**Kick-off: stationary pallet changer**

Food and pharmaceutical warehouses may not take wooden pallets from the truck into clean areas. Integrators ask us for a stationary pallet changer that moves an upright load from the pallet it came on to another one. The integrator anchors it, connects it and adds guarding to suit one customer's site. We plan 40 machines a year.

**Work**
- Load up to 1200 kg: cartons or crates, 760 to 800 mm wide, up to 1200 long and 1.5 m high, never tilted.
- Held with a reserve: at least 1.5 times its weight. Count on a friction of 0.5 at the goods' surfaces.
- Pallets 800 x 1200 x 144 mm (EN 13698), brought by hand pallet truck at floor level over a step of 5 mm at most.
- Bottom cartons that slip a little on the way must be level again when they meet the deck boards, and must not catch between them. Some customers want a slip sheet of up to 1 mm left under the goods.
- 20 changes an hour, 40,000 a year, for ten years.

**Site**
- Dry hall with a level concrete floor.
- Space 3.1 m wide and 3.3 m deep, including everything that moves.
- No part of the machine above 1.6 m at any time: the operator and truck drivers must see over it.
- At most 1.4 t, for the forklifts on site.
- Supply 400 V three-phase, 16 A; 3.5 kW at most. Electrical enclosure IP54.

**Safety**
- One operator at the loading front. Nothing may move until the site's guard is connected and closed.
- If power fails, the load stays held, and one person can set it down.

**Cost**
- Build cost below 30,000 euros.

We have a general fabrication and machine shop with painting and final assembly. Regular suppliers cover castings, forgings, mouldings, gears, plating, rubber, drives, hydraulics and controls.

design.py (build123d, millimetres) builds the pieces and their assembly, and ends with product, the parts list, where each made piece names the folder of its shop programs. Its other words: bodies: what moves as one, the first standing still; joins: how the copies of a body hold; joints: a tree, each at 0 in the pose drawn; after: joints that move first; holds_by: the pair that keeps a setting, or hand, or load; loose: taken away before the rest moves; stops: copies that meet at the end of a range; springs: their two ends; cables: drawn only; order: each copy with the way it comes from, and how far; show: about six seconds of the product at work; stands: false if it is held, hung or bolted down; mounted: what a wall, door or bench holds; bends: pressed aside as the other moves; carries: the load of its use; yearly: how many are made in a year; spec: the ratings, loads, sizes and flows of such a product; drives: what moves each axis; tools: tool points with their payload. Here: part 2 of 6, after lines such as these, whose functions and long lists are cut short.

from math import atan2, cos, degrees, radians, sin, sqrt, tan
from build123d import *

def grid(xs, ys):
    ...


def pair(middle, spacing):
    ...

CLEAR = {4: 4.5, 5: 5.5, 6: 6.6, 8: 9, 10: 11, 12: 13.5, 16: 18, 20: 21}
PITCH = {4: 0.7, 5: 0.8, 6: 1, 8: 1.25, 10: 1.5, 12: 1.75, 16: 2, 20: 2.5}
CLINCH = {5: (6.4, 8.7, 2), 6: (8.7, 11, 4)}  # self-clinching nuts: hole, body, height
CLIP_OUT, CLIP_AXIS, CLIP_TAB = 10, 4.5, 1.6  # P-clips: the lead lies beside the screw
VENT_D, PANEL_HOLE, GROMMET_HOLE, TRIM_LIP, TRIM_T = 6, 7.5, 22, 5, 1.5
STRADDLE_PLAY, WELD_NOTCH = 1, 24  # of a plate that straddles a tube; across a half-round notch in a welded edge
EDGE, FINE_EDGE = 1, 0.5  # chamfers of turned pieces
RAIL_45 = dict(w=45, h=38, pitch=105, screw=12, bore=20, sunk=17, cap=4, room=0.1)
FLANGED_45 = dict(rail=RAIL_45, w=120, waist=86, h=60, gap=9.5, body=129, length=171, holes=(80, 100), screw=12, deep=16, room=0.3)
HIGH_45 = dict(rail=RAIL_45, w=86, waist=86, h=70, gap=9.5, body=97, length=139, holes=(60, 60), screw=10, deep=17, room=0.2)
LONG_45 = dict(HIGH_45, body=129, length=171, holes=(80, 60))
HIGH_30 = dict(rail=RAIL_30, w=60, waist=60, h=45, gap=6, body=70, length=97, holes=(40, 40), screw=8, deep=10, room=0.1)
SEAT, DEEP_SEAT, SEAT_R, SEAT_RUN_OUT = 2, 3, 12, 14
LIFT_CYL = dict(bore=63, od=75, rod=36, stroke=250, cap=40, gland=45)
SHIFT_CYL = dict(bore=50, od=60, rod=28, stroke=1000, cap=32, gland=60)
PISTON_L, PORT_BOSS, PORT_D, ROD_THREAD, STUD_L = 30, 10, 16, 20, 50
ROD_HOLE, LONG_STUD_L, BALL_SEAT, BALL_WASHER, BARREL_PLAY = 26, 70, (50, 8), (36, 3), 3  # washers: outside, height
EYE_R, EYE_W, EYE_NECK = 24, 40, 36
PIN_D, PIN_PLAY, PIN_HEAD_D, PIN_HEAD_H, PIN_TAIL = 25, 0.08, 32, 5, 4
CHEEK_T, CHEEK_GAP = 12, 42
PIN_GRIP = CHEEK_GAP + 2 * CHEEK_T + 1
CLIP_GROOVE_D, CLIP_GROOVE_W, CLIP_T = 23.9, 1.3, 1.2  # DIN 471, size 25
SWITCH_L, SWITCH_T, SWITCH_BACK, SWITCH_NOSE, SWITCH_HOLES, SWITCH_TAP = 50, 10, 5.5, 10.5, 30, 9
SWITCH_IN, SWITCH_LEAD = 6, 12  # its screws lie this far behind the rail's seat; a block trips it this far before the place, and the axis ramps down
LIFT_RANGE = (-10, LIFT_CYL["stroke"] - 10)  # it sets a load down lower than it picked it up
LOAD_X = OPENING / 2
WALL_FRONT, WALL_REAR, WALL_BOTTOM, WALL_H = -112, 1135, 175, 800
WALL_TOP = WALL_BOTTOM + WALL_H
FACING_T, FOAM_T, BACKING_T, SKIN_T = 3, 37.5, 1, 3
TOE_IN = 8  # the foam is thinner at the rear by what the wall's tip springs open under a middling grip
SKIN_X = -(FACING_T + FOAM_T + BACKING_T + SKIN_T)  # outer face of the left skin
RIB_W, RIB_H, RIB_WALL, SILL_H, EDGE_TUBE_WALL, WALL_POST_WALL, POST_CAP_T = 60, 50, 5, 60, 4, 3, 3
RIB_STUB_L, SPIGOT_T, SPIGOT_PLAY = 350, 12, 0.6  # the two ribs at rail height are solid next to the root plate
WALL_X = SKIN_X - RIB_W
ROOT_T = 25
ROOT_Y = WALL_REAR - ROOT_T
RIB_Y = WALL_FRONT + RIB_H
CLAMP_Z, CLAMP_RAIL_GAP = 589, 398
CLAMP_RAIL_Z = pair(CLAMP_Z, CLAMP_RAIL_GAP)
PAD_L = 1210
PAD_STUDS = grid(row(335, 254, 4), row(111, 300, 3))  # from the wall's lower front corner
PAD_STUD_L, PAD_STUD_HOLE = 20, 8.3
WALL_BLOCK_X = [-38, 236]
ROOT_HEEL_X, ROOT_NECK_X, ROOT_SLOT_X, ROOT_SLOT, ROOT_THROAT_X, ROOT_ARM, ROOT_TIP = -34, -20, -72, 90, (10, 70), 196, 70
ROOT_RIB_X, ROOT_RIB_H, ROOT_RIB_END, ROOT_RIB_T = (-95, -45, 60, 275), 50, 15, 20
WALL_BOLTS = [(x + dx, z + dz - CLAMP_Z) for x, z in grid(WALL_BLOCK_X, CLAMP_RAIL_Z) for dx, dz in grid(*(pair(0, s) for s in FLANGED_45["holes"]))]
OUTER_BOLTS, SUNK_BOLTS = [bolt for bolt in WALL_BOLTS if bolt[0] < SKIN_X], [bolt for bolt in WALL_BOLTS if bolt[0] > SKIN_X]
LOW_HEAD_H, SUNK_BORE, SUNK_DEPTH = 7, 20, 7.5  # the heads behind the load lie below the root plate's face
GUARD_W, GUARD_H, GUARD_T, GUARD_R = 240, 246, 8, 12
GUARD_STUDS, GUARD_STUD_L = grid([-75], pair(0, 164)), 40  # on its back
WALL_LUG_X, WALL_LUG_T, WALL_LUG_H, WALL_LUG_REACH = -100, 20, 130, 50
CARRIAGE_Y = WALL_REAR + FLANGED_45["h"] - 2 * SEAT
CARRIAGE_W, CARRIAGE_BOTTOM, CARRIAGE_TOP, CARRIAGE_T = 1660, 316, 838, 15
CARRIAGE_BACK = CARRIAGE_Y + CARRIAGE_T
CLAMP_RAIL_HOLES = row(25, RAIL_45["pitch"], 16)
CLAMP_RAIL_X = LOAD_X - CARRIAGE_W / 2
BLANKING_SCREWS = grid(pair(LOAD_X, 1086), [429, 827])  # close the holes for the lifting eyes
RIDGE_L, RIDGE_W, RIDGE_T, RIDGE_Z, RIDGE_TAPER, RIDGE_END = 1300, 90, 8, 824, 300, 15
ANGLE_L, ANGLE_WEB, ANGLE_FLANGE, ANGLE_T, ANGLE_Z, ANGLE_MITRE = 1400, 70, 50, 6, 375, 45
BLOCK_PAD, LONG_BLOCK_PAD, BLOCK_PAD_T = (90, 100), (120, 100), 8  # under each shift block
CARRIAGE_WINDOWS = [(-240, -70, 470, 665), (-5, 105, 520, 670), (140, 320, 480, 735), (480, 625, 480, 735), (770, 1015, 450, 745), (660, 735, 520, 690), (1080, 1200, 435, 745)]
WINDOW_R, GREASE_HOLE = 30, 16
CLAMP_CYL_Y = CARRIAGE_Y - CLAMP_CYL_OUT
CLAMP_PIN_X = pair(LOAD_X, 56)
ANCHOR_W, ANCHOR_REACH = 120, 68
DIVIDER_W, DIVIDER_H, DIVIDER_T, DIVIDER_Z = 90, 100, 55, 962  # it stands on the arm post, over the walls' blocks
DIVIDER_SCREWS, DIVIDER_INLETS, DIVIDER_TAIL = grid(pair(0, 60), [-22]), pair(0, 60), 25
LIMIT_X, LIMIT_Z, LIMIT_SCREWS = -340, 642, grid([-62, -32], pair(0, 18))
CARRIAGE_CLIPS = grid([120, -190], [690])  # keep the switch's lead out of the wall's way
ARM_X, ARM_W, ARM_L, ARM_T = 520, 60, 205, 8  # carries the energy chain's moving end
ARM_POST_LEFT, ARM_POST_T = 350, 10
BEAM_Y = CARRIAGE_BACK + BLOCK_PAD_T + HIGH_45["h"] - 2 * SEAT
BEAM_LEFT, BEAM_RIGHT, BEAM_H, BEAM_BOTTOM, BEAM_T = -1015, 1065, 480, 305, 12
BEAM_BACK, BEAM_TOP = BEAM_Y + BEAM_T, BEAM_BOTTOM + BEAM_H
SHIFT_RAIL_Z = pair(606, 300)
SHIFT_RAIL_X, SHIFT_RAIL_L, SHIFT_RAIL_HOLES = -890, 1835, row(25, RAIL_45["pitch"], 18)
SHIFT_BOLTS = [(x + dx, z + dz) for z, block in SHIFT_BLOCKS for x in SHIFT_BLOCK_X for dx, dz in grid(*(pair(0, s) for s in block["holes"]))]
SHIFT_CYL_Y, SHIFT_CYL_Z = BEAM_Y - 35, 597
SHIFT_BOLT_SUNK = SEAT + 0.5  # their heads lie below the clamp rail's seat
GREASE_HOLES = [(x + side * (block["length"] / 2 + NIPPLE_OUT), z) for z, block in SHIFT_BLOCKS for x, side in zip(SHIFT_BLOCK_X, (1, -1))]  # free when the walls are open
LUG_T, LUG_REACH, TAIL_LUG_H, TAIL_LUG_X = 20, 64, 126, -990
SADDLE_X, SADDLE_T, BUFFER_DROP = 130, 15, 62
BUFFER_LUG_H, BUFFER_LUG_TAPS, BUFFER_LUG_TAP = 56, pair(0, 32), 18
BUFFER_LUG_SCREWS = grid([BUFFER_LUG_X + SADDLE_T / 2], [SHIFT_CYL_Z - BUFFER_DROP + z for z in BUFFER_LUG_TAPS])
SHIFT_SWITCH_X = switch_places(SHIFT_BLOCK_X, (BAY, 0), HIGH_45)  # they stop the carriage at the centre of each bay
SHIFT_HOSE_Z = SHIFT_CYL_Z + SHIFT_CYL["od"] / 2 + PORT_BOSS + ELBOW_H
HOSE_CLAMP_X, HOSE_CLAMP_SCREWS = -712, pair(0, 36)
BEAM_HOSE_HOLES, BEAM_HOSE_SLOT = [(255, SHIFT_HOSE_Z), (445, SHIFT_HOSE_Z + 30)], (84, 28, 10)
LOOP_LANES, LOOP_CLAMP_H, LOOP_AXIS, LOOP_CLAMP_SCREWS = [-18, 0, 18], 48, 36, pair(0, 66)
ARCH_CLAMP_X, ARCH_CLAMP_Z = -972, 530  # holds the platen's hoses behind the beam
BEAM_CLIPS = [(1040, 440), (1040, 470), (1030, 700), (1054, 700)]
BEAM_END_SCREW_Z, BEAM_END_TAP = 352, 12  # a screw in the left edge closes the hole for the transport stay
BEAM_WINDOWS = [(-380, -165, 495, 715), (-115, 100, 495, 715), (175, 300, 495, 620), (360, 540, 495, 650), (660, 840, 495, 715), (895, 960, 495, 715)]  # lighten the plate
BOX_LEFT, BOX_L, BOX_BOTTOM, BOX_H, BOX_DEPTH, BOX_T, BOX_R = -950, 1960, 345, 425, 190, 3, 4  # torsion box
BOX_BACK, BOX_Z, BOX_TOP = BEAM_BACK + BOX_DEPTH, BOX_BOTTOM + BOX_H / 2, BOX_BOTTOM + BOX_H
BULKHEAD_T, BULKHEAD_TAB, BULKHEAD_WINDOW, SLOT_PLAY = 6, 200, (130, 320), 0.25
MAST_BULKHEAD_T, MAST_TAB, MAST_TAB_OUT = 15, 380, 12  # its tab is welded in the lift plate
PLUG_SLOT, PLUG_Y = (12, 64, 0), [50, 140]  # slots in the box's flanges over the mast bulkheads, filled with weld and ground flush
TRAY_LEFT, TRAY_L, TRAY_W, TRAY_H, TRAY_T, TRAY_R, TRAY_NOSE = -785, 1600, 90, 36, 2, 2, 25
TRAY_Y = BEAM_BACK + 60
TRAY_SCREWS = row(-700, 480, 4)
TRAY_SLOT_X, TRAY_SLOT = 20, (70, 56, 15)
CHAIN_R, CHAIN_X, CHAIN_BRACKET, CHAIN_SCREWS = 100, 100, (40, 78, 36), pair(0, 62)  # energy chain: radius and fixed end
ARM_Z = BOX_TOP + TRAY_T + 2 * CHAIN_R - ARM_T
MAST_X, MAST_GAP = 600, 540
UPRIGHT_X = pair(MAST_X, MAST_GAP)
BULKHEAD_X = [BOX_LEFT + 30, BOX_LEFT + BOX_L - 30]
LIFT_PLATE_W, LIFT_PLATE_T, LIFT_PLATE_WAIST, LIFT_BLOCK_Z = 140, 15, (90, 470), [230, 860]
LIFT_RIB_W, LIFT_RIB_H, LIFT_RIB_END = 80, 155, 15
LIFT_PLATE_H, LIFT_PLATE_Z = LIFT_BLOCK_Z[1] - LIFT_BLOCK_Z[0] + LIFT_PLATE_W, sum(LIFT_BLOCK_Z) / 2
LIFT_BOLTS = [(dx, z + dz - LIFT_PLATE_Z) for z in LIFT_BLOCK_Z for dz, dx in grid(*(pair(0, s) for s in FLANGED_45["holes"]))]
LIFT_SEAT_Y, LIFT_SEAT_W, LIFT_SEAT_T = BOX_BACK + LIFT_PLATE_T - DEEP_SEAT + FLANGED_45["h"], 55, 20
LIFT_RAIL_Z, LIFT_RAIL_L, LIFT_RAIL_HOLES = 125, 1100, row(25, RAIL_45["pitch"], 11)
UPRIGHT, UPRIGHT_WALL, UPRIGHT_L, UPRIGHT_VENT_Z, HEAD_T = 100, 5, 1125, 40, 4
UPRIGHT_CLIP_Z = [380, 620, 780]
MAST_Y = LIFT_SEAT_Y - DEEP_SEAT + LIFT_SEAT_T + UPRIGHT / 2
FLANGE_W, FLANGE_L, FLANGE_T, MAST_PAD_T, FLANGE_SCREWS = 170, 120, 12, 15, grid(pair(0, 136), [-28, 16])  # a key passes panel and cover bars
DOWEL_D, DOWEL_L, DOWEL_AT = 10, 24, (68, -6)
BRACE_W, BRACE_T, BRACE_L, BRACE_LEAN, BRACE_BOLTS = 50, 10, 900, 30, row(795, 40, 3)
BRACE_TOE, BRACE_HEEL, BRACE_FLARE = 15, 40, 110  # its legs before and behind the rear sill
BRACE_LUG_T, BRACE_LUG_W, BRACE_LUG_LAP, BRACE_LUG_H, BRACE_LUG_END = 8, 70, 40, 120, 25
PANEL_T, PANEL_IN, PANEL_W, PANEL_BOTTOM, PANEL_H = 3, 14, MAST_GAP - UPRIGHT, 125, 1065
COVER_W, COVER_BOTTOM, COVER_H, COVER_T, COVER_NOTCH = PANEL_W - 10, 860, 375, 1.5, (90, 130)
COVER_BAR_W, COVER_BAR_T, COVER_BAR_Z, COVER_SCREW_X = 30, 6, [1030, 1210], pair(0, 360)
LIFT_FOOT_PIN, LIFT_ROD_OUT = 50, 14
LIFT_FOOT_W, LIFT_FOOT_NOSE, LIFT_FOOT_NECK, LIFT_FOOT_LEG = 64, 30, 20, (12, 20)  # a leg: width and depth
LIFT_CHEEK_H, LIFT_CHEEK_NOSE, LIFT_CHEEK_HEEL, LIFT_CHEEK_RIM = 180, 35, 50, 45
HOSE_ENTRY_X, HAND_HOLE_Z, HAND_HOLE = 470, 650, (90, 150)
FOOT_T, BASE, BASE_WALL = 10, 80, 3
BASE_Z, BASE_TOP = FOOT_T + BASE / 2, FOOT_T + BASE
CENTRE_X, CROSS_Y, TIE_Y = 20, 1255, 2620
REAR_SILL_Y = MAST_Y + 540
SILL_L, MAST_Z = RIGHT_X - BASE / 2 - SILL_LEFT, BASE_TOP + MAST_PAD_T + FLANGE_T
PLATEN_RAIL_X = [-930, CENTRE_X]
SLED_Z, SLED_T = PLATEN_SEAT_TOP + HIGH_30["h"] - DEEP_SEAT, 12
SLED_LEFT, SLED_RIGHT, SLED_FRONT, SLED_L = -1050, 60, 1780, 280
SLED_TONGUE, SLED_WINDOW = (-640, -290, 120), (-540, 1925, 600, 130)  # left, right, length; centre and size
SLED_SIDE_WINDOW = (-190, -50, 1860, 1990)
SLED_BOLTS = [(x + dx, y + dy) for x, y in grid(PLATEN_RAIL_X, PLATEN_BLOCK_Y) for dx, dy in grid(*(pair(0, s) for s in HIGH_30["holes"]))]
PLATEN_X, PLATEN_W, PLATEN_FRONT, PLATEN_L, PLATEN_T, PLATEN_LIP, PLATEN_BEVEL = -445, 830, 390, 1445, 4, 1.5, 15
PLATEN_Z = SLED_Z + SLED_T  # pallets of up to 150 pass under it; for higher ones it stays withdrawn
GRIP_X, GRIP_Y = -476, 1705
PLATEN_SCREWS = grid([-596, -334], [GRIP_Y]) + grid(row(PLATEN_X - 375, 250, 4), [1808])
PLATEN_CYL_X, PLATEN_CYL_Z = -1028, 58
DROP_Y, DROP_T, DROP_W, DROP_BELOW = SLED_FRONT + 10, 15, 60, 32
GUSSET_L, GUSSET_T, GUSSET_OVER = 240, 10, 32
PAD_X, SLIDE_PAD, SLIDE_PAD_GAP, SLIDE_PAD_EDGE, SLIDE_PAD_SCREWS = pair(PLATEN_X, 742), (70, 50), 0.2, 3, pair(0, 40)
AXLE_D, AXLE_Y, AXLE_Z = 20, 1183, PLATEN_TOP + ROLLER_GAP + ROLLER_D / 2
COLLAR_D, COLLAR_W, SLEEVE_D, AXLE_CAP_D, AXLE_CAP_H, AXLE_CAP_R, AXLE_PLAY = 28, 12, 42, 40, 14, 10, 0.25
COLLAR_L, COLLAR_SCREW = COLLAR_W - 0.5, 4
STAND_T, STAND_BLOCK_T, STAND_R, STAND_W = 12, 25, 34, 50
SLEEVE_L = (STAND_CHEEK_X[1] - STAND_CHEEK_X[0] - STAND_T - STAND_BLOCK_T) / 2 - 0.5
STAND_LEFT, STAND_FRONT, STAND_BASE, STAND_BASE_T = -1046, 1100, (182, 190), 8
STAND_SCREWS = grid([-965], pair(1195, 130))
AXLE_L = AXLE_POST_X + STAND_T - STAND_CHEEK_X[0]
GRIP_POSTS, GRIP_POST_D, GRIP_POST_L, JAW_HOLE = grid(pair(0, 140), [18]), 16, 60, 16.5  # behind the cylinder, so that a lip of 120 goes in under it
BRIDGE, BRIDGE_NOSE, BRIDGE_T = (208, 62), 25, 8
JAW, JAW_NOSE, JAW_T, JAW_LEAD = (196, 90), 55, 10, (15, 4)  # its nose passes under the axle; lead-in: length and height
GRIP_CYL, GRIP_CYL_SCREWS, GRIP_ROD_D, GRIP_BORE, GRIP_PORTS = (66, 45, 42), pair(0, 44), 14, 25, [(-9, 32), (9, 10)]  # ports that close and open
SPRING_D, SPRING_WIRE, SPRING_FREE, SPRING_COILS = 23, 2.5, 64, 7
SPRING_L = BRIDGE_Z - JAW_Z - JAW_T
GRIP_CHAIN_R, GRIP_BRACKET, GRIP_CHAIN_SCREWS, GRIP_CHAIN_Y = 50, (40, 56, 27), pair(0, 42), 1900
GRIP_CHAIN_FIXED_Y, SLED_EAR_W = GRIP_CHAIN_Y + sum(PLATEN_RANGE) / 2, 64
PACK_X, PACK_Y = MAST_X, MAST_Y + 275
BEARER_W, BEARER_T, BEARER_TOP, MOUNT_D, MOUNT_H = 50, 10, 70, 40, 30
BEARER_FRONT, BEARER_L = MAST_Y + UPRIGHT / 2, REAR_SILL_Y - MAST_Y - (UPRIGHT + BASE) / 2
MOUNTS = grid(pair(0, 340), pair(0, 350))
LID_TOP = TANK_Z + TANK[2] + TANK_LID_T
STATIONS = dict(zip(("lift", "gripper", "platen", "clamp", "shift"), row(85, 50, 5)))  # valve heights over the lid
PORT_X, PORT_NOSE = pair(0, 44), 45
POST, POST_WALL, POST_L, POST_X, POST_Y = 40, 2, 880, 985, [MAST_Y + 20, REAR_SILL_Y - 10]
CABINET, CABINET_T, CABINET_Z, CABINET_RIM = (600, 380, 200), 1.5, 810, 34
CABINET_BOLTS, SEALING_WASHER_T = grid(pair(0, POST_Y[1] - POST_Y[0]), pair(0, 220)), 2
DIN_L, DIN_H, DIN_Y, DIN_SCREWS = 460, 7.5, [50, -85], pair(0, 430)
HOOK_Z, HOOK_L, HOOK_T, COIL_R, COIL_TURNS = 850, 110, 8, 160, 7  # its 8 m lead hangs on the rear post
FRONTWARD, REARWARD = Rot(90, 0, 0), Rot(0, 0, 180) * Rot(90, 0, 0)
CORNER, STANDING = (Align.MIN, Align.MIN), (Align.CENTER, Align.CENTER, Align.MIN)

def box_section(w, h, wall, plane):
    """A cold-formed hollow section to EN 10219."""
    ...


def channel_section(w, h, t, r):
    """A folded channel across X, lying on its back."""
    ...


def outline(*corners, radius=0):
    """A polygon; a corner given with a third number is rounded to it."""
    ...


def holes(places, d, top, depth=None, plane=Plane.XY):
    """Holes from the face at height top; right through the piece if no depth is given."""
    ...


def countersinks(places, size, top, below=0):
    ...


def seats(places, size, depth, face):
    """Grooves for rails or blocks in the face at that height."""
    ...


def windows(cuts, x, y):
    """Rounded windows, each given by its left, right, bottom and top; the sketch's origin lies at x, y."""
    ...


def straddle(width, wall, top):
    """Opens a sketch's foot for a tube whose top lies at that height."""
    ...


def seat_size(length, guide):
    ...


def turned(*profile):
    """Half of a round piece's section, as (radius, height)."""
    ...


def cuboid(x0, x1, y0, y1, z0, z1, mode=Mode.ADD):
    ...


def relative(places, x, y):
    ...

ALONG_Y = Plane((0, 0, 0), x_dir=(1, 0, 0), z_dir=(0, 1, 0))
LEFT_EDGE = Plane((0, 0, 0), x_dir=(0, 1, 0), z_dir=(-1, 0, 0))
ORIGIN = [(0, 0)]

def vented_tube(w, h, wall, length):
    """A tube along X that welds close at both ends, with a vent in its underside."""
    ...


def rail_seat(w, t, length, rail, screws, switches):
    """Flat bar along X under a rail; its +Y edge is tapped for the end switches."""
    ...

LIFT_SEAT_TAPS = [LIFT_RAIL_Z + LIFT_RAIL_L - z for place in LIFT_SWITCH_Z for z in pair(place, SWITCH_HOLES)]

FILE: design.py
def make_axle_post():
    """Carries the axle's right end forward from the cross beam. Its origin is the axle."""
    y0, y1, z = CROSS_Y - 28 - AXLE_Y, CROSS_Y + 28 - AXLE_Y, BASE_TOP - AXLE_Z
    with BuildPart() as part:
        extrude(outline((y0, z), (y1, z), (y1, z + 30), (24, 24, 20), (-24, 24, 20), (-24, -24, 20), (y0, z + 50, 20)), STAND_T)
        holes(ORIGIN, AXLE_D + AXLE_PLAY, STAND_T)
    return part.part


# ================================================================ mast
BRACE_REACH = (REAR_SILL_Y - MAST_Y - UPRIGHT / 2) / sin(radians(BRACE_LEAN))  # along its axis, from the rear sill to the upright's back
BRACE_LUG_Z = BASE_TOP + BRACE_REACH * cos(radians(BRACE_LEAN))
PANEL_WINDOWS = [(HOSE_ENTRY_X - 55, HOSE_ENTRY_X + 55, 375, 845), (MAST_X - 40, MAST_X + 40, 160, 575)]  # for the hoses, and for the lift cylinder
LIFT_FOOT_Z = BASE_TOP + LIFT_FOOT_PIN
UPRIGHT_TAPS = [(0, z - MAST_Z) for z in UPRIGHT_CLIP_Z]


def barrel_length(cyl):
    return cyl["cap"] + cyl["stroke"] + PISTON_L + cyl["gland"]


LIFT_ROD_Z = LIFT_FOOT_Z + 2 * EYE_NECK + barrel_length(LIFT_CYL) + LIFT_ROD_OUT - LIFT_RANGE[0]


def make_upright():
    with BuildPart() as part:
        extrude(box_section(UPRIGHT, UPRIGHT, UPRIGHT_WALL, Plane.XY), UPRIGHT_L)
        holes([(0, -UPRIGHT_VENT_Z)], VENT_D, UPRIGHT / 2, UPRIGHT / 2, ALONG_Y)
        holes(UPRIGHT_TAPS, 4, UPRIGHT / 2, UPRIGHT / 2, Plane.YZ)
    return part.part


def make_lift_seat():
    return rail_seat(LIFT_SEAT_W, LIFT_SEAT_T, LIFT_RAIL_L, RAIL_45, LIFT_RAIL_HOLES, LIFT_SEAT_TAPS)


def make_mast_flange():
    with BuildPart() as part:
        with BuildSketch():
            RectangleRounded(FLANGE_W, FLANGE_L, 10)
        extrude(amount=FLANGE_T)
        holes(FLANGE_SCREWS, CLEAR[12], FLANGE_T)
        holes([DOWEL_AT], DOWEL_D, FLANGE_T)
    return part.part


def make_mast_pad():
    """It is screwed to its flange and reamed with it, and then welded to the sill with the mast set plumb."""
    with BuildPart() as part:
        with BuildSketch():
            RectangleRounded(FLANGE_W, UPRIGHT, 10)
        extrude(amount=MAST_PAD_T)
        holes(FLANGE_SCREWS, 12, MAST_PAD_T)
        holes([DOWEL_AT], DOWEL_D, MAST_PAD_T)
    return part.part


def on_brace(along, across=0):
    """A place on the standing brace: how far behind and over the middle of the rear sill's top."""
    lean = radians(BRACE_LEAN)
    return across * cos(lean) - along * sin(lean), across * sin(lean) + along * cos(lean)


def make_brace():
    """Along X. It straddles the rear sill, and its heel is welded to a mast foot. The load overhangs the mast, so it always pulls: 20 kN at 1200 kg."""
    (front, rear), toe, heel, tip = pair(0, BRACE_W), -BASE / 2 - BRACE_TOE, BASE / 2 + BRACE_HEEL, 2 * BASE_WALL - BASE
    with BuildPart() as part:
        with BuildSketch(Plane.XY.rotated((0, 0, -90 - BRACE_LEAN))):
            add(outline(on_brace(BRACE_L, front), on_brace(BRACE_FLARE, front), (toe, 0), (toe, tip), (0, tip), (0, -BASE), (heel, -BASE), (heel, -BASE / 4),
                        on_brace(BRACE_FLARE, rear), on_brace(BRACE_L, rear)))
            straddle(BASE, BASE_WALL, 0)
            with Locations((BASE / 2, -BASE / 2 - CLIP_OUT)):  # for the lead along the sill
                Circle(WELD_NOTCH / 2, mode=Mode.SUBTRACT)
        extrude(amount=BRACE_T)
        holes(grid(BRACE_BOLTS, [0]), CLEAR[12], BRACE_T)
    return part.part


def beside_brace(along, across=0):
    """A place on the brace's lug, whose origin lies where the brace's axis meets the upright's back."""
    return on_brace(along - BRACE_REACH, across)


BRACE_LUG_HOLES = [beside_brace(along) for along in BRACE_BOLTS]


def make_brace_lug():
    """Laps the upright's outer side."""
    tip, half = [(*beside_brace(BRACE_BOLTS[0] - BRACE_LUG_END, across), 10) for across in pair(0, BRACE_LUG_W)], BRACE_LUG_H / 2
    with BuildPart() as part:
        extrude(outline((-BRACE_LUG_LAP, half), (-BRACE_LUG_LAP, -half), *tip, (0, half)), BRACE_LUG_T)
        holes(BRACE_LUG_HOLES, CLEAR[12], BRACE_LUG_T)
    return part.part


def make_mast_head():
    with BuildPart() as part:
        with BuildSketch():
            RectangleRounded(MAST_GAP + UPRIGHT + 20, UPRIGHT + 20, 12)
        extrude(amount=HEAD_T)
    return part.part


def make_mast_panel():
    with BuildPart() as part:
        with BuildSketch():
            Rectangle(PANEL_W, PANEL_H, align=(Align.CENTER, Align.MIN))
            windows(PANEL_WINDOWS, MAST_X, PANEL_BOTTOM)
        extrude(amount=PANEL_T)
    return part.part


COVER_BAR_TAPS = grid([PANEL_W / 2 + x for x in COVER_SCREW_X], [0])
COVER_SCREWS = grid(COVER_SCREW_X, [z - COVER_BOTTOM for z in COVER_BAR_Z])


def make_cover_bar():
    with BuildPart() as part:
        with BuildSketch(Plane.YZ):
            Rectangle(COVER_BAR_W, COVER_BAR_T, align=(Align.CENTER, Align.MIN))
        extrude(amount=PANEL_W)
        holes(COVER_BAR_TAPS, 6, COVER_BAR_T)
    return part.part


def make_mast_cover():
    """Closes the mast above the beam; the lift cheeks rise into its notch."""
    side, notch, high = COVER_W / 2, COVER_NOTCH[0] / 2, COVER_NOTCH[1]
    with BuildPart() as part:
        extrude(outline((-side, 0), (-notch, 0), (-notch, high), (notch, high), (notch, 0), (side, 0), (side, COVER_H), (-side, COVER_H), radius=8), COVER_T)
        holes(COVER_SCREWS, PANEL_HOLE, COVER_T)
    return part.part


def make_lift_foot_lug():
    """Straddles the mast sill, so that the lift cylinder stands on the sill's side walls. Its origin is the pin."""
    (leg, depth), half = LIFT_FOOT_LEG, LIFT_FOOT_W / 2
    side = [(UPRIGHT / 2 + leg, -LIFT_FOOT_PIN - depth), (UPRIGHT / 2 + leg, leg - LIFT_FOOT_PIN), (half, -LIFT_FOOT_NECK, 10), (half, LIFT_FOOT_NOSE, 25)]
    with BuildPart() as part:
        with BuildSketch():
            add(outline(*side, *[(-y, *rest) for y, *rest in side[::-1]]))
            straddle(UPRIGHT, UPRIGHT_WALL, -LIFT_FOOT_PIN)
        extrude(amount=CHEEK_T)
        holes(ORIGIN, PIN_D, CHEEK_T)
    return part.part


BEARER_TAPS = [(0, y + PACK_Y - BEARER_FRONT) for y in sorted({y for _, y in MOUNTS})]
POST_HOLES = [(0, z + CABINET_Z - BASE_TOP) for z in sorted({z for _, z in CABINET_BOLTS})]


def make_pack_bearer():
    with BuildPart() as part:
        with BuildSketch(ALONG_Y):
            Rectangle(BEARER_W, BEARER_T)
        extrude(amount=BEARER_L)
        holes(BEARER_TAPS, 8, BEARER_T / 2)
    return part.part


def make_cabinet_post():
    with BuildPart() as part:
        extrude(box_section(POST, POST, POST_WALL, Plane.XY), POST_L)
        holes(POST_HOLES, CLEAR[8], POST / 2, plane=Plane.YZ)
    return part.part


def make_lead_hook():
    with BuildPart() as part:
        extrude(outline((0, -40), (HOOK_L, -20, 10), (HOOK_L, 40, 6), (HOOK_L - 16, 40, 6), (HOOK_L - 16, 0, 5), (0, 0)), HOOK_T)
    return part.part


# ================================================================ lift beam
BEAM_SEATS = grid([SHIFT_RAIL_X + SHIFT_RAIL_L / 2], [z - BEAM_BOTTOM for z in SHIFT_RAIL_Z]), seat_size(SHIFT_RAIL_L, RAIL_45), SEAT
LIFT_PLATE_SEATS = grid([0], [z - LIFT_PLATE_Z for z in LIFT_BLOCK_Z]), seat_size(FLANGED_45["length"] - 2 * SEAT_R + 4, FLANGED_45)[::-1], DEEP_SEAT
BEAM_RAIL_TAPS = grid([SHIFT_RAIL_X + x for x in SHIFT_RAIL_HOLES], [z - BEAM_BOTTOM for z in SHIFT_RAIL_Z])
BEAM_CLAMP_TAPS = grid([HOSE_CLAMP_X], [SHIFT_HOSE_Z + dz - BEAM_BOTTOM for dz in HOSE_CLAMP_SCREWS]) + grid([ARCH_CLAMP_X], [ARCH_CLAMP_Z + dz - BEAM_BOTTOM for dz in LOOP_CLAMP_SCREWS])
BEAM_CLIP_TAPS = relative(BEAM_CLIPS, 0, BEAM_BOTTOM)
BEAM_EDGE_TAPS = [x for place in SHIFT_SWITCH_X for x in pair(place, SWITCH_HOLES)]
LIFT_CHEEK_X = [MAST_X - CHEEK_GAP / 2 - CHEEK_T, MAST_X + CHEEK_GAP / 2]
LIFT_CHEEK_Z = LIFT_ROD_Z - LIFT_CHEEK_NOSE + LIFT_CHEEK_H / 2
# Cut-outs of the box: place along it, place across the back or the top, length, width, corner radius
BOX_BACK_CUTS = [
    *[(x, 0, BULKHEAD_T + SLOT_PLAY, BULKHEAD_TAB + SLOT_PLAY, 0) for x in BULKHEAD_X],
    *[(x, 0, MAST_BULKHEAD_T + SLOT_PLAY, MAST_TAB + SLOT_PLAY, 0) for x in UPRIGHT_X],
    *[(x + CHEEK_T / 2, LIFT_CHEEK_Z - BOX_Z, CHEEK_T + SLOT_PLAY, LIFT_CHEEK_H + SLOT_PLAY, 0) for x in LIFT_CHEEK_X],
    (HOSE_ENTRY_X, HAND_HOLE_Z - BOX_Z, *HAND_HOLE, 20),
]
ENTRY_Z = {station: LID_TOP + STATIONS[station] - LIFT_CYL["stroke"] / 2 for station in ("platen", "clamp", "shift")}  # level with their valves near half lift
ENTRY_HOLES = relative(grid(PORT_X, ENTRY_Z.values()), -HOSE_ENTRY_X, BOX_Z)
BOX_BOTTOM_CUTS = [(x, y, *PLUG_SLOT) for x, y in grid(UPRIGHT_X, PLUG_Y)]
BOX_TOP_CUTS = [(TRAY_SLOT_X, BOX_BACK - TRAY_Y, *TRAY_SLOT), *BOX_BOTTOM_CUTS]
TRAY_NUTS = grid(TRAY_SCREWS, [0]) + grid([CHAIN_X], CHAIN_SCREWS)
BOX_NUTS, TRAY_HOLES = relative(TRAY_NUTS, 0, TRAY_Y - BOX_BACK), relative(TRAY_NUTS, TRAY_LEFT, 0)


def make_beam_plate():
    with BuildPart() as part:
        with BuildSketch():
            add(outline((BEAM_LEFT, 0), (BEAM_RIGHT, 0), (BEAM_RIGHT, BEAM_H), (BEAM_LEFT, BEAM_H), radius=5))
            windows(BEAM_WINDOWS, 0, BEAM_BOTTOM)
        extrude(amount=BEAM_T)
        seats(*BEAM_SEATS, BEAM_T)
        holes(BEAM_RAIL_TAPS, 12, BEAM_T)
        holes(BEAM_CLAMP_TAPS, 6, BEAM_T)
        holes(BEAM_CLIP_TAPS, 4, BEAM_T)
        with BuildSketch():  # hoses pass into the box
            with Locations(*relative(BEAM_HOSE_HOLES, 0, BEAM_BOTTOM)):
                RectangleRounded(*BEAM_HOSE_SLOT)
        extrude(amount=BEAM_T, mode=Mode.SUBTRACT)
        holes(grid(BEAM_EDGE_TAPS, [SEAT + SWITCH_IN - BEAM_T]), 4, BEAM_H, SWITCH_TAP + 2 * PITCH[4], ALONG_Y)
        holes([(BEAM_END_SCREW_Z - BEAM_BOTTOM, -BEAM_T / 2)], 6, -BEAM_LEFT, BEAM_END_TAP + 2 * PITCH[6], LEFT_EDGE)
    return part.part


def make_beam_box():
    """Closes the beam plate to a torsion box. It lies on its back; +Y is the top."""
    with BuildPart() as part:
        extrude(channel_section(BOX_H, BOX_DEPTH, BOX_T, BOX_R).moved(Pos(BOX_LEFT, 0, 0)), BOX_L)
        for plane, cuts in ((Plane.XY, BOX_BACK_CUTS), (Plane.XZ.offset(-BOX_H / 2), BOX_TOP_CUTS), (Plane.XZ.offset(BOX_H / 2 - BOX_T), BOX_BOTTOM_CUTS)):
            with BuildSketch(plane):
                for x, y, w, h, r in cuts:
                    with Locations((x, y)):
                        RectangleRounded(w, h, r) if r else Rectangle(w, h)
            extrude(amount=BOX_T, mode=Mode.SUBTRACT)
        holes(ENTRY_HOLES, GROMMET_HOLE, BOX_T, BOX_T)
        holes([(x, -y) for x, y in BOX_NUTS], CLINCH[6][0], BOX_H / 2, BOX_T, ALONG_Y)
    return part.part


def bulkhead(thickness, tab, out):
    """Its tab passes a slot in the box's back, and stands out so far."""
    y, z, end = BOX_DEPTH - BOX_T, BOX_H / 2 - BOX_T - 1, BOX_DEPTH + out
    with BuildPart() as part:
        extrude(outline((0, -z), (y, -z, 8), (y, -tab / 2), (end, -tab / 2), (end, tab / 2), (y, tab / 2), (y, z, 8), (0, z)), thickness)
        with BuildSketch():
            with Locations((y / 2, 0)):
                RectangleRounded(*BULKHEAD_WINDOW, 25)
        extrude(amount=thickness, mode=Mode.SUBTRACT)
    return part.part


def make_bulkhead():
    return bulkhead(BULKHEAD_T, BULKHEAD_TAB, 0)


def make_mast_bulkhead():
    """Ties the beam plate to a lift plate, in whose slot its tab is welded."""
    return bulkhead(MAST_BULKHEAD_T, MAST_TAB, MAST_TAB_OUT)


def make_lift_plate():
    (w, h), side = LIFT_PLATE_WAIST, LIFT_PLATE_W / 2
    with BuildPart() as part:
        with BuildSketch():
            RectangleRounded(LIFT_PLATE_W, LIFT_PLATE_H, 10)
            with Locations(*grid(pair(0, 2 * side + w), [0])):
                RectangleRounded(2 * side, h, 60, mode=Mode.SUBTRACT)
            with Locations((0, BOX_Z - LIFT_PLATE_Z)):
                Rectangle(MAST_BULKHEAD_T + SLOT_PLAY, MAST_TAB + SLOT_PLAY, mode=Mode.SUBTRACT)
        extrude(amount=LIFT_PLATE_T)
        seats(*LIFT_PLATE_SEATS, 0)
        holes(LIFT_BOLTS, CLEAR[12], LIFT_PLATE_T)
    return part.part


def make_lift_rib():
    """Carries a mast bulkhead on, over and under the box, to the lift plate's end, so that the block there lies flat. Its origin is the box's corner."""
    with BuildPart() as part:
        extrude(outline((0, 0), (0, LIFT_RIB_H), (-LIFT_RIB_END, LIFT_RIB_H), (-LIFT_RIB_W, LIFT_RIB_END), (-LIFT_RIB_W, 0)), MAST_BULKHEAD_T)
    return part.part


def make_lift_cheek():
    """Runs from the beam plate through the box to the lift cylinder's upper pin, which is its origin."""
    root, inside, nose = BEAM_BACK - MAST_Y, BOX_BACK - BOX_T - MAST_Y, LIFT_CHEEK_NOSE
    heel, top = -nose - LIFT_CHEEK_HEEL, LIFT_CHEEK_H - nose
    with BuildPart() as part:
        with BuildSketch():
            add(outline((root, heel), (inside, heel), (inside, -nose), (nose - 5, -nose, 25), (nose - 5, nose, 25), (inside + 18, top), (root, top)))
            windows([(root + 25, inside - LIFT_CHEEK_RIM, heel + LIFT_CHEEK_RIM, top - LIFT_CHEEK_RIM)], 0, 0)
        extrude(amount=CHEEK_T)
        holes(ORIGIN, PIN_D, CHEEK_T)
    return part.part


def make_tail_lug():
    """Holds the shift cylinder's tail stud, which is its origin."""
    back = BEAM_Y - SHIFT_CYL_Y
    with BuildPart() as part:
        extrude(outline((back, -TAIL_LUG_H / 2), (back, TAIL_LUG_H / 2), (back - LUG_REACH, TAIL_LUG_H / 2 - 12, 8), (back - LUG_REACH, 12 - TAIL_LUG_H / 2, 8)), LUG_T)
        holes(ORIGIN, CLEAR[ROD_THREAD], LUG_T)
    return part.part


def make_saddle():
    """Catches the shift cylinder's gland end, which is free to follow the rod; both buffers strike it."""
    back, r = BEAM_Y - SHIFT_CYL_Y, SHIFT_CYL["od"] / 2 + BARREL_PLAY
    with BuildPart() as part:
        extrude(outline((back, -BUFFER_DROP - 25), (back, -12), (-22, -12), (-22, -BUFFER_DROP - 25, 8)), SADDLE_T)
        holes(ORIGIN, 2 * r, SADDLE_T)
    return part.part


def make_hose_tray():
    """The energy chain to the carriage rolls in it. Its left end is cut back at 45 degrees."""
    with BuildPart() as part:
        extrude(channel_section(TRAY_W, TRAY_H, TRAY_T, TRAY_R), TRAY_L)
        with BuildSketch(Plane.XZ):
            Polygon((0, TRAY_H - TRAY_NOSE), (TRAY_NOSE, TRAY_H), (0, TRAY_H), align=None)
        extrude(amount=TRAY_W, both=True, mode=Mode.SUBTRACT)
        with BuildSketch():
            with Locations((TRAY_SLOT_X - TRAY_LEFT, 0)):
                RectangleRounded(*TRAY_SLOT)
        extrude(amount=TRAY_T, mode=Mode.SUBTRACT)
        holes(TRAY_HOLES, PANEL_HOLE, TRAY_T)
    return part.part


# ================================================================ shift carriage
def on_carriage(places):
    return relative(places, LOAD_X, CLAMP_Z)


CARRIAGE_RAIL_TAPS = on_carriage(grid([CLAMP_RAIL_X + x for x in CLAMP_RAIL_HOLES], CLAMP_RAIL_Z))
CARRIAGE_M5_TAPS = on_carriage([(LIMIT_X + x, LIMIT_Z + z) for x, z in LIMIT_SCREWS])
CARRIAGE_SEATS = on_carriage(grid([LOAD_X], CLAMP_RAIL_Z)), seat_size(CARRIAGE_W, RAIL_45), SEAT
BLOCK_PAD_SEAT, BLOCK_PAD_HOLES = (ORIGIN, seat_size(BLOCK_PAD[0], HIGH_45), SEAT), grid(*(pair(0, s) for s in HIGH_45["holes"]))
LONG_PAD_SEAT, LONG_PAD_HOLES = (ORIGIN, seat_size(LONG_BLOCK_PAD[0], LONG_45), SEAT), grid(*(pair(0, s) for s in LONG_45["holes"]))
ARM_TAPS = grid([0], [TRAY_Y - CARRIAGE_Y + y for y in CHAIN_SCREWS])
ARM_POST_TAPS = [(LOAD_X + x - ARM_POST_LEFT, DIVIDER_Z + z - CARRIAGE_TOP) for x, z in DIVIDER_SCREWS]


def make_carriage_plate():
    with BuildPart() as part:
        with BuildSketch():
            with Locations((0, (CARRIAGE_TOP + CARRIAGE_BOTTOM) / 2 - CLAMP_Z)):
                RectangleRounded(CARRIAGE_W, CARRIAGE_TOP - CARRIAGE_BOTTOM, 5)
            windows(CARRIAGE_WINDOWS, LOAD_X, CLAMP_Z)
        extrude(amount=CARRIAGE_T)
        seats(*CARRIAGE_SEATS, CARRIAGE_T)
        holes(on_carriage(GREASE_HOLES), GREASE_HOLE, CARRIAGE_T)
        holes(CARRIAGE_RAIL_TAPS, 12, CARRIAGE_T)
        holes(on_carriage(BLANKING_SCREWS), 10, CARRIAGE_T)
        holes(CARRIAGE_M5_TAPS, 5, CARRIAGE_T)
        holes(on_carriage(CARRIAGE_CLIPS), 4, CARRIAGE_T)
        countersinks(on_carriage(SHIFT_BOLTS), 10, CARRIAGE_T, SHIFT_BOLT_SUNK)
        countersinks(on_carriage(BUFFER_LUG_SCREWS), 8, CARRIAGE_T)
    return part.part


def block_pad(size, seat, screws):
    with BuildPart() as part:
        with BuildSketch():
            RectangleRounded(*size, 3)
        extrude(amount=BLOCK_PAD_T)
        seats(*seat, BLOCK_PAD_T)
        holes(screws, CLEAR[10], BLOCK_PAD_T)
    return part.part


def make_block_pad():
    return block_pad(BLOCK_PAD, BLOCK_PAD_SEAT, BLOCK_PAD_HOLES)


def make_long_block_pad():
    return block_pad(LONG_BLOCK_PAD, LONG_PAD_SEAT, LONG_PAD_HOLES)


def make_carriage_ridge():
    """Its origin is the middle of its welded edge, which is notched behind the holes for the lifting eyes."""
    end, full = RIDGE_L / 2, RIDGE_L / 2 - RIDGE_TAPER
    with BuildPart() as part:
        extrude(outline((-end, 0), (end, 0), (end, RIDGE_END), (full, RIDGE_W), (-full, RIDGE_W), (-end, RIDGE_END)), RIDGE_T)
        holes([(x - LOAD_X, 0) for x, z in BLANKING_SCREWS if z > CLAMP_Z], WELD_NOTCH, RIDGE_T)
    return part.part


def make_carriage_angle():
    """Along X, with its heel on the axis; the toe of its web is welded to the carriage."""
    end, mitre = ANGLE_L / 2, ANGLE_WEB * tan(radians(ANGLE_MITRE))
    with BuildPart() as part:
        extrude(outline((mitre - end, 0), (end - mitre, 0), (end, ANGLE_WEB), (-end, ANGLE_WEB)), ANGLE_FLANGE)
        cuboid(-end, end, ANGLE_T, ANGLE_WEB, ANGLE_T, ANGLE_FLANGE, Mode.SUBTRACT)
    return part.part

def make_rod_lug():
    """Its slot drops over the shift cylinder's rod end, which is its origin."""
    root = CARRIAGE_BACK - SHIFT_CYL_Y
    with BuildPart() as part:
        extrude(outline((root, -BUFFER_DROP - 25), (root + LUG_REACH, -BUFFER_DROP - 25, 8), (root + LUG_REACH, 40, 8), (root, 40)), LUG_T)
        with BuildSketch():
            SlotCenterPoint((LUG_REACH / 2, 0), (0, 0), ROD_HOLE)
        extrude(amount=LUG_T, mode=Mode.SUBTRACT)
        holes([(0, -BUFFER_DROP)], 8, LUG_T)
    return part.part


def make_buffer_lug():
    """Screwed on from the front; without it the carriage runs off its rails to the right."""
    root, half = CARRIAGE_BACK - SHIFT_CYL_Y, BUFFER_LUG_H / 2
    with BuildPart() as part:
        extrude(outline((root, -half), (22, -half, 8), (22, half, 8), (root, half)), SADDLE_T)
        holes(ORIGIN, 8, SADDLE_T)
        holes(grid(BUFFER_LUG_TAPS, [-SADDLE_T / 2]), 8, -root, BUFFER_LUG_TAP + 2 * PITCH[8], LEFT_EDGE)
    return part.part


ANCHOR_PINS = [(x - LOAD_X, 0) for x in CLAMP_PIN_X]


def make_clamp_anchor():
    root = CARRIAGE_Y - CLAMP_CYL_Y
    with BuildPart() as part:
        extrude(outline((-ANCHOR_W / 2, root - ANCHOR_REACH, 20), (ANCHOR_W / 2, root - ANCHOR_REACH, 20), (ANCHOR_W / 2, root), (-ANCHOR_W / 2, root)), CHEEK_T)
        holes(ANCHOR_PINS, PIN_D, CHEEK_T)
    return part.part


def make_arm_post():
    """Stands on the carriage's top edge, and carries the flow divider and the hose arm."""
    with BuildPart() as part:
        with BuildSketch():
            Rectangle(ARM_X + ARM_W / 2 - ARM_POST_LEFT, ARM_Z - CARRIAGE_TOP, align=CORNER)
        extrude(amount=ARM_POST_T)
        holes(ARM_POST_TAPS, 6, ARM_POST_T)
    return part.part


def make_hose_arm():
    with BuildPart() as part:
        extrude(outline((-ARM_W / 2, 0), (ARM_W / 2, 0), (ARM_W / 2, ARM_L, 10), (-ARM_W / 2, ARM_L, 10)), ARM_T)
        holes(ARM_TAPS, 6, ARM_T)
    return part.part


def make_cylinder_pin():
    """Its origin is under the head; the groove takes a DIN 471 circlip."""
    r, head, groove, end = (PIN_D - PIN_PLAY) / 2, PIN_HEAD_D / 2, CLIP_GROOVE_D / 2, -PIN_GRIP - CLIP_GROOVE_W - PIN_TAIL
    with BuildPart() as part:
        revolve(turned((0, end), (r - EDGE, end), (r, end + EDGE), (r, end + PIN_TAIL), (groove, end + PIN_TAIL), (groove, -PIN_GRIP), (r, -PIN_GRIP), (r, 0),
                       (head, 0), (head, PIN_HEAD_H - EDGE), (head - EDGE, PIN_HEAD_H), (0, PIN_HEAD_H)), Axis.Z)
    return part.part


# ================================================================ clamp walls: but for the root plates, the left and the right share every piece
EDGE_TUBE_L, WALL_POST_L, ROOT_TIP_X = ROOT_Y - RIB_Y, WALL_H - 2 * POST_CAP_T, WALL_BLOCK_X[1] + ROOT_TIP
RIB_L = EDGE_TUBE_L - RIB_STUB_L
ROOT_SEATS = grid([(WALL_X + ROOT_TIP_X) / 2], pair(0, CLAMP_RAIL_GAP)), seat_size(ROOT_TIP_X - WALL_X, FLANGED_45), SEAT


def make_wall_bottom_tube():
    return vented_tube(RIB_W, SILL_H, EDGE_TUBE_WALL, EDGE_TUBE_L)


def make_wall_top_tube():
    return vented_tube(RIB_W, RIB_H, EDGE_TUBE_WALL, EDGE_TUBE_L)


def make_wall_rib():
    """Two lie level with the rails, and take most of the grip."""
    return vented_tube(RIB_W, RIB_H, RIB_WALL, RIB_L)


def make_rib_stub():
    """The solid root of a rib, along X; its outer edges, on top, are rounded like the tube's."""
    with BuildPart() as part:
        with BuildSketch(Plane.YZ):
            Rectangle(RIB_H, RIB_W)
        extrude(amount=RIB_STUB_L)
        fillet(part.edges().filter_by(Axis.X).group_by(Axis.Z)[-1], 2 * RIB_WALL)
    return part.part


def make_rib_spigot():
    """Centres the rib on its stub, and backs the butt weld between them."""
    with BuildPart() as part:
        with BuildSketch():
            RectangleRounded(RIB_W - 2 * RIB_WALL - SPIGOT_PLAY, RIB_H - 2 * RIB_WALL - SPIGOT_PLAY, RIB_WALL)
        extrude(amount=SPIGOT_T)
    return part.part


def make_wall_post():
    return vented_tube(RIB_W, RIB_H, WALL_POST_WALL, WALL_POST_L)


def make_post_cap():
    with BuildPart() as part:
        with BuildSketch():
            RectangleRounded(RIB_W, RIB_H, 2 * WALL_POST_WALL)
        extrude(amount=POST_CAP_T)
    return part.part


def make_wall_skin():
    with BuildPart() as part:
        with BuildSketch():
            Rectangle(ROOT_Y - WALL_FRONT, WALL_H, align=CORNER)
        extrude(amount=SKIN_T)
        holes(PAD_STUDS, CLEAR[10], SKIN_T)
    return part.part


def make_root_plate():
    """Carries the wall on its four blocks; two stubs, two tubes and the skin butt on its face, and the clamp cylinder lies in its slot."""
    low, high, tip = WALL_BOTTOM - CLAMP_Z, WALL_TOP - CLAMP_Z, ROOT_TIP_X
    inner, outer = pair(CLAMP_RAIL_GAP / 2, ROOT_ARM)
    arm = [(ROOT_NECK_X, outer, 20), (tip, outer, 6), (tip, inner, 6), (ROOT_THROAT_X[1], inner, 30), (ROOT_THROAT_X[0], ROOT_SLOT / 2), (ROOT_SLOT_X, ROOT_SLOT / 2, 10)]
    with BuildPart() as part:
        extrude(outline((WALL_X, low), (ROOT_HEEL_X, low), *[(x, -z, *r) for x, z, *r in arm], *arm[::-1], (ROOT_HEEL_X, high), (WALL_X, high)), ROOT_T)
        seats(*ROOT_SEATS, 0)
        holes(WALL_BOLTS, CLEAR[12], ROOT_T)
        holes(SUNK_BOLTS, SUNK_BORE, ROOT_T, SUNK_DEPTH)
        holes(GUARD_STUDS, CLEAR[10], ROOT_T)
    return part.part


def make_right_root_plate():
    with BuildPart() as part:
        add(make_root_plate())
        mirror(about=Plane.YZ, mode=Mode.REPLACE)
    return part.part


def make_root_rib():
    """Stiffens an arm of the root plate, so that its blocks lie flat under the grip."""
    x0, x1, x2, x3 = ROOT_RIB_X
    with BuildPart() as part:
        extrude(outline((x0, 0), (x3, 0), (x3, ROOT_RIB_END), (x2, ROOT_RIB_H), (x1, ROOT_RIB_H), (x0, ROOT_RIB_END)), ROOT_RIB_T)
    return part.part


def make_wall_lug():
    root = WALL_REAR - CLAMP_CYL_Y
    with BuildPart() as part:
        extrude(outline((root, -WALL_LUG_H / 2), (root + WALL_LUG_REACH, -WALL_LUG_H / 2, 5), (root + WALL_LUG_REACH, WALL_LUG_H / 2, 5), (root, WALL_LUG_H / 2)), WALL_LUG_T)
        holes(ORIGIN, CLEAR[ROD_THREAD], WALL_LUG_T)
    return part.part


def make_root_guard():
    """Keeps hands from the clamp cylinder's rod end."""
    left, half = SKIN_X - 1 - GUARD_W, GUARD_H / 2
    with BuildPart() as part:
        extrude(outline((left, -half, GUARD_R), (left + GUARD_W, -half, 6), (left + GUARD_W, half, 6), (left, half, GUARD_R)), GUARD_T)
    return part.part


def pad_layer(thickness):
    with BuildPart() as part:
        with BuildSketch():
            Rectangle(PAD_L, WALL_H, align=CORNER)
        extrude(amount=thickness)
    return part.part


def make_pad_backing():
    with BuildPart() as part:
        add(pad_layer(BACKING_T))
        holes(PAD_STUDS, PAD_STUD_HOLE, BACKING_T)
    return part.part


def make_pad_foam():
    with BuildPart() as part:
        with BuildSketch(Plane.XZ):
            Polygon((0, 0), (PAD_L, 0), (PAD_L, FOAM_T - TOE_IN), (0, FOAM_T), align=None)
        extrude(amount=-WALL_H)
    return part.part


def make_pad_facing():
    return pad_layer(FACING_T)


# ================================================================ platen unit
GRIP_POST_PLACES = [(GRIP_X + x, GRIP_Y + y) for x, y in GRIP_POSTS]
SLED_X = PLATEN_X
SLED_TAPS = relative(PLATEN_SCREWS + GRIP_POST_PLACES, SLED_X, SLED_FRONT)
SLED_CHAIN_TAPS = grid([GRIP_X + x - SLED_X for x in GRIP_CHAIN_SCREWS], [GRIP_CHAIN_Y - SLED_FRONT])
SLED_SEATS = grid([x - SLED_X for x in PLATEN_RAIL_X], [SLED_L / 2]), seat_size(SLED_L, HIGH_30)[::-1], DEEP_SEAT
STAND_H = AXLE_Z - BASE_TOP - STAND_BASE_T
SLIDE_PAD_H, SLIDE_PAD_FLOOR, SLIDE_PAD_BORE, SPACER_D, SPACER_HOLE = PLATEN_Z - SLIDE_PAD_GAP - BASE_TOP, 45, 18, 12, 12.5


def make_platen():
    with BuildPart() as part:
        extrude(outline((-PLATEN_W / 2, 0), (PLATEN_W / 2, 0), (PLATEN_W / 2, PLATEN_L), (-PLATEN_W / 2, PLATEN_L), radius=6), PLATEN_T)
        with BuildSketch(Plane.YZ):
            Polygon((0, PLATEN_LIP), (PLATEN_BEVEL, PLATEN_T), (0, PLATEN_T), align=None)
        extrude(amount=PLATEN_W, both=True, mode=Mode.SUBTRACT)
        holes(relative(PLATEN_SCREWS + GRIP_POST_PLACES, PLATEN_X, PLATEN_FRONT), CLEAR[8], PLATEN_T)
    return part.part


def make_platen_sled():
    """An ear in its window carries the energy chain's moving end."""
    (t0, t1, tongue), (x, y, w, h) = SLED_TONGUE, SLED_WINDOW
    left, right, t0, t1 = SLED_LEFT - SLED_X, SLED_RIGHT - SLED_X, t0 - SLED_X, t1 - SLED_X
    (x0, x1), (y0, y1), (e0, e1) = pair(x - SLED_X, w), pair(y - SLED_FRONT, h), pair(GRIP_X - SLED_X, SLED_EAR_W)
    ear = GRIP_CHAIN_Y + GRIP_BRACKET[0] / 2 - SLED_FRONT
    with BuildPart() as part:
        with BuildSketch():
            add(outline((left, 0), (t0, 0), (t0, -tongue), (t1, -tongue), (t1, 0), (right, 0), (right, SLED_L), (left, SLED_L), radius=8))
            windows([SLED_SIDE_WINDOW], SLED_X, SLED_FRONT)
        extrude(amount=SLED_T)
        extrude(outline((x0, y0, WINDOW_R), (e0, y0), (e0, ear), (e1, ear), (e1, y0), (x1, y0, WINDOW_R), (x1, y1, WINDOW_R), (x0, y1, WINDOW_R), radius=6), SLED_T, mode=Mode.SUBTRACT)
        seats(*SLED_SEATS, 0)
        holes(relative(SLED_BOLTS, SLED_X, SLED_FRONT), CLEAR[8], SLED_T)
        holes(SLED_TAPS, 8, SLED_T)
        holes(SLED_CHAIN_TAPS, 6, SLED_T)
    return part.part


def make_drop_lug():
    """Hangs from the sled to the platen cylinder's rod end, which is its origin."""
    top = SLED_Z - PLATEN_CYL_Z
    with BuildPart() as part:
        extrude(outline((-DROP_W / 2, -DROP_BELOW, 12), (DROP_W / 2, -DROP_BELOW, 12), (DROP_W / 2, 42, 10), (DROP_W / 2 + 24, top - 20), (DROP_W / 2 + 24, top),
                        (SLED_LEFT - PLATEN_CYL_X, top), (-DROP_W / 2, 42)), DROP_T)
        holes(ORIGIN, ROD_HOLE, DROP_T)
    return part.part


def make_drop_gusset():
    """Leads the cylinder's force from the drop lug along the sled. Its origin is the rod's axis on the lug's rear face."""
    top = SLED_Z - PLATEN_CYL_Z
    with BuildPart() as part:
        extrude(outline((0, GUSSET_OVER), (30, GUSSET_OVER), (GUSSET_L, top - 15), (GUSSET_L, top), (0, top)), GUSSET_T)
    return part.part


def make_slide_pad():
    with BuildPart() as part:
        Box(*SLIDE_PAD, SLIDE_PAD_H, align=STANDING)
        chamfer(part.faces().sort_by(Axis.Z)[-1].edges(), SLIDE_PAD_EDGE)
        with Locations(*[(x, 0, SLIDE_PAD_H) for x in SLIDE_PAD_SCREWS]):
            CounterBoreHole(SPACER_HOLE / 2, SLIDE_PAD_BORE / 2, SLIDE_PAD_H - SLIDE_PAD_FLOOR)
    return part.part


def make_stand_base():
    w, length = STAND_BASE
    with BuildPart() as part:
        extrude(outline((0, 0, 25), (w, 0, 5), (w, length, 5), (0, length, 25)), STAND_BASE_T)
        holes(relative(STAND_SCREWS, STAND_LEFT, STAND_FRONT), CLEAR[8], STAND_BASE_T)
    return part.part


def stand_upright(thickness):
    """Its origin is the axle."""
    with BuildPart() as part:
        with BuildSketch():
            Circle(STAND_R)
            Rectangle(STAND_W, STAND_H, align=(Align.CENTER, Align.MAX))
        extrude(amount=thickness)
        holes(ORIGIN, AXLE_D + AXLE_PLAY, thickness)
    return part.part


def make_stand_cheek():
    return stand_upright(STAND_T)


def make_stand_block():
    return stand_upright(STAND_BLOCK_T)


AXLE_TAP = 20


def make_roller_axle():
    with BuildPart() as part:
        Cylinder(AXLE_D / 2, AXLE_L, align=STANDING)
        chamfer(part.edges().filter_by(GeomType.CIRCLE), EDGE)
        holes(ORIGIN, 8, AXLE_L, AXLE_TAP + 2 * PITCH[8])
        holes(ORIGIN, 8, 0, AXLE_TAP + 2 * PITCH[8], Plane.XY.reverse())
    return part.part


def bush(outside, bore, length, edge=FINE_EDGE):
    with BuildPart() as part:
        Cylinder(outside / 2, length, align=STANDING)
        chamfer(part.edges().filter_by(GeomType.CIRCLE), edge)
        holes(ORIGIN, bore, length)
    return part.part


def make_axle_sleeve():
    return bush(SLEEVE_D, AXLE_D + AXLE_PLAY, SLEEVE_L, EDGE)


def make_axle_collar():
    with BuildPart() as part:
        add(bush(COLLAR_D, AXLE_D, COLLAR_L))
        holes([(0, COLLAR_L / 2)], COLLAR_SCREW, COLLAR_D / 2, COLLAR_D / 2, Plane.YZ)
    return part.part


def make_axle_cap():
    r, h = AXLE_CAP_D / 2, AXLE_CAP_H
    with BuildPart() as part:
        revolve(outline((0, 0), (r, 0), (r, h, AXLE_CAP_R), (0, h)).moved(FRONTWARD), Axis.Z)
        countersinks(ORIGIN, 8, h)
    return part.part


def make_gripper_post():
    return bush(GRIP_POST_D, CLEAR[8], GRIP_POST_L)


def make_gripper_bridge():
    with BuildPart() as part:
        with BuildSketch():
            with Locations((0, BRIDGE[1] / 2 - BRIDGE_NOSE)):
                RectangleRounded(*BRIDGE, 5)
        extrude(amount=BRIDGE_T)
        countersinks(GRIP_POSTS, 8, BRIDGE_T)
        countersinks(grid(GRIP_CYL_SCREWS, [0]), 6, BRIDGE_T)
    return part.part


def make_gripper_jaw():
    length, height = JAW_LEAD
    with BuildPart() as part:
        with BuildSketch():
            with Locations((0, JAW[1] / 2 - JAW_NOSE)):
                RectangleRounded(*JAW, 5)
        extrude(amount=JAW_T)
        with BuildSketch(Plane.YZ):
            Polygon((-JAW_NOSE, 0), (length - JAW_NOSE, 0), (-JAW_NOSE, height), align=None)
        extrude(amount=JAW[0], both=True, mode=Mode.SUBTRACT)
        holes(GRIP_POSTS, JAW_HOLE, JAW_T)
        holes(ORIGIN, 8, JAW_T)
    return part.part


def make_gripper_spring():
    with BuildPart() as part:
        Cylinder(SPRING_D / 2, SPRING_L, align=STANDING)
        holes(ORIGIN, SPRING_D - 2 * SPRING_WIRE, SPRING_L)
    return part.part


# ================================================================ cabinet plates
GEAR_PLATE_NUTS = grid(DIN_SCREWS, DIN_Y)
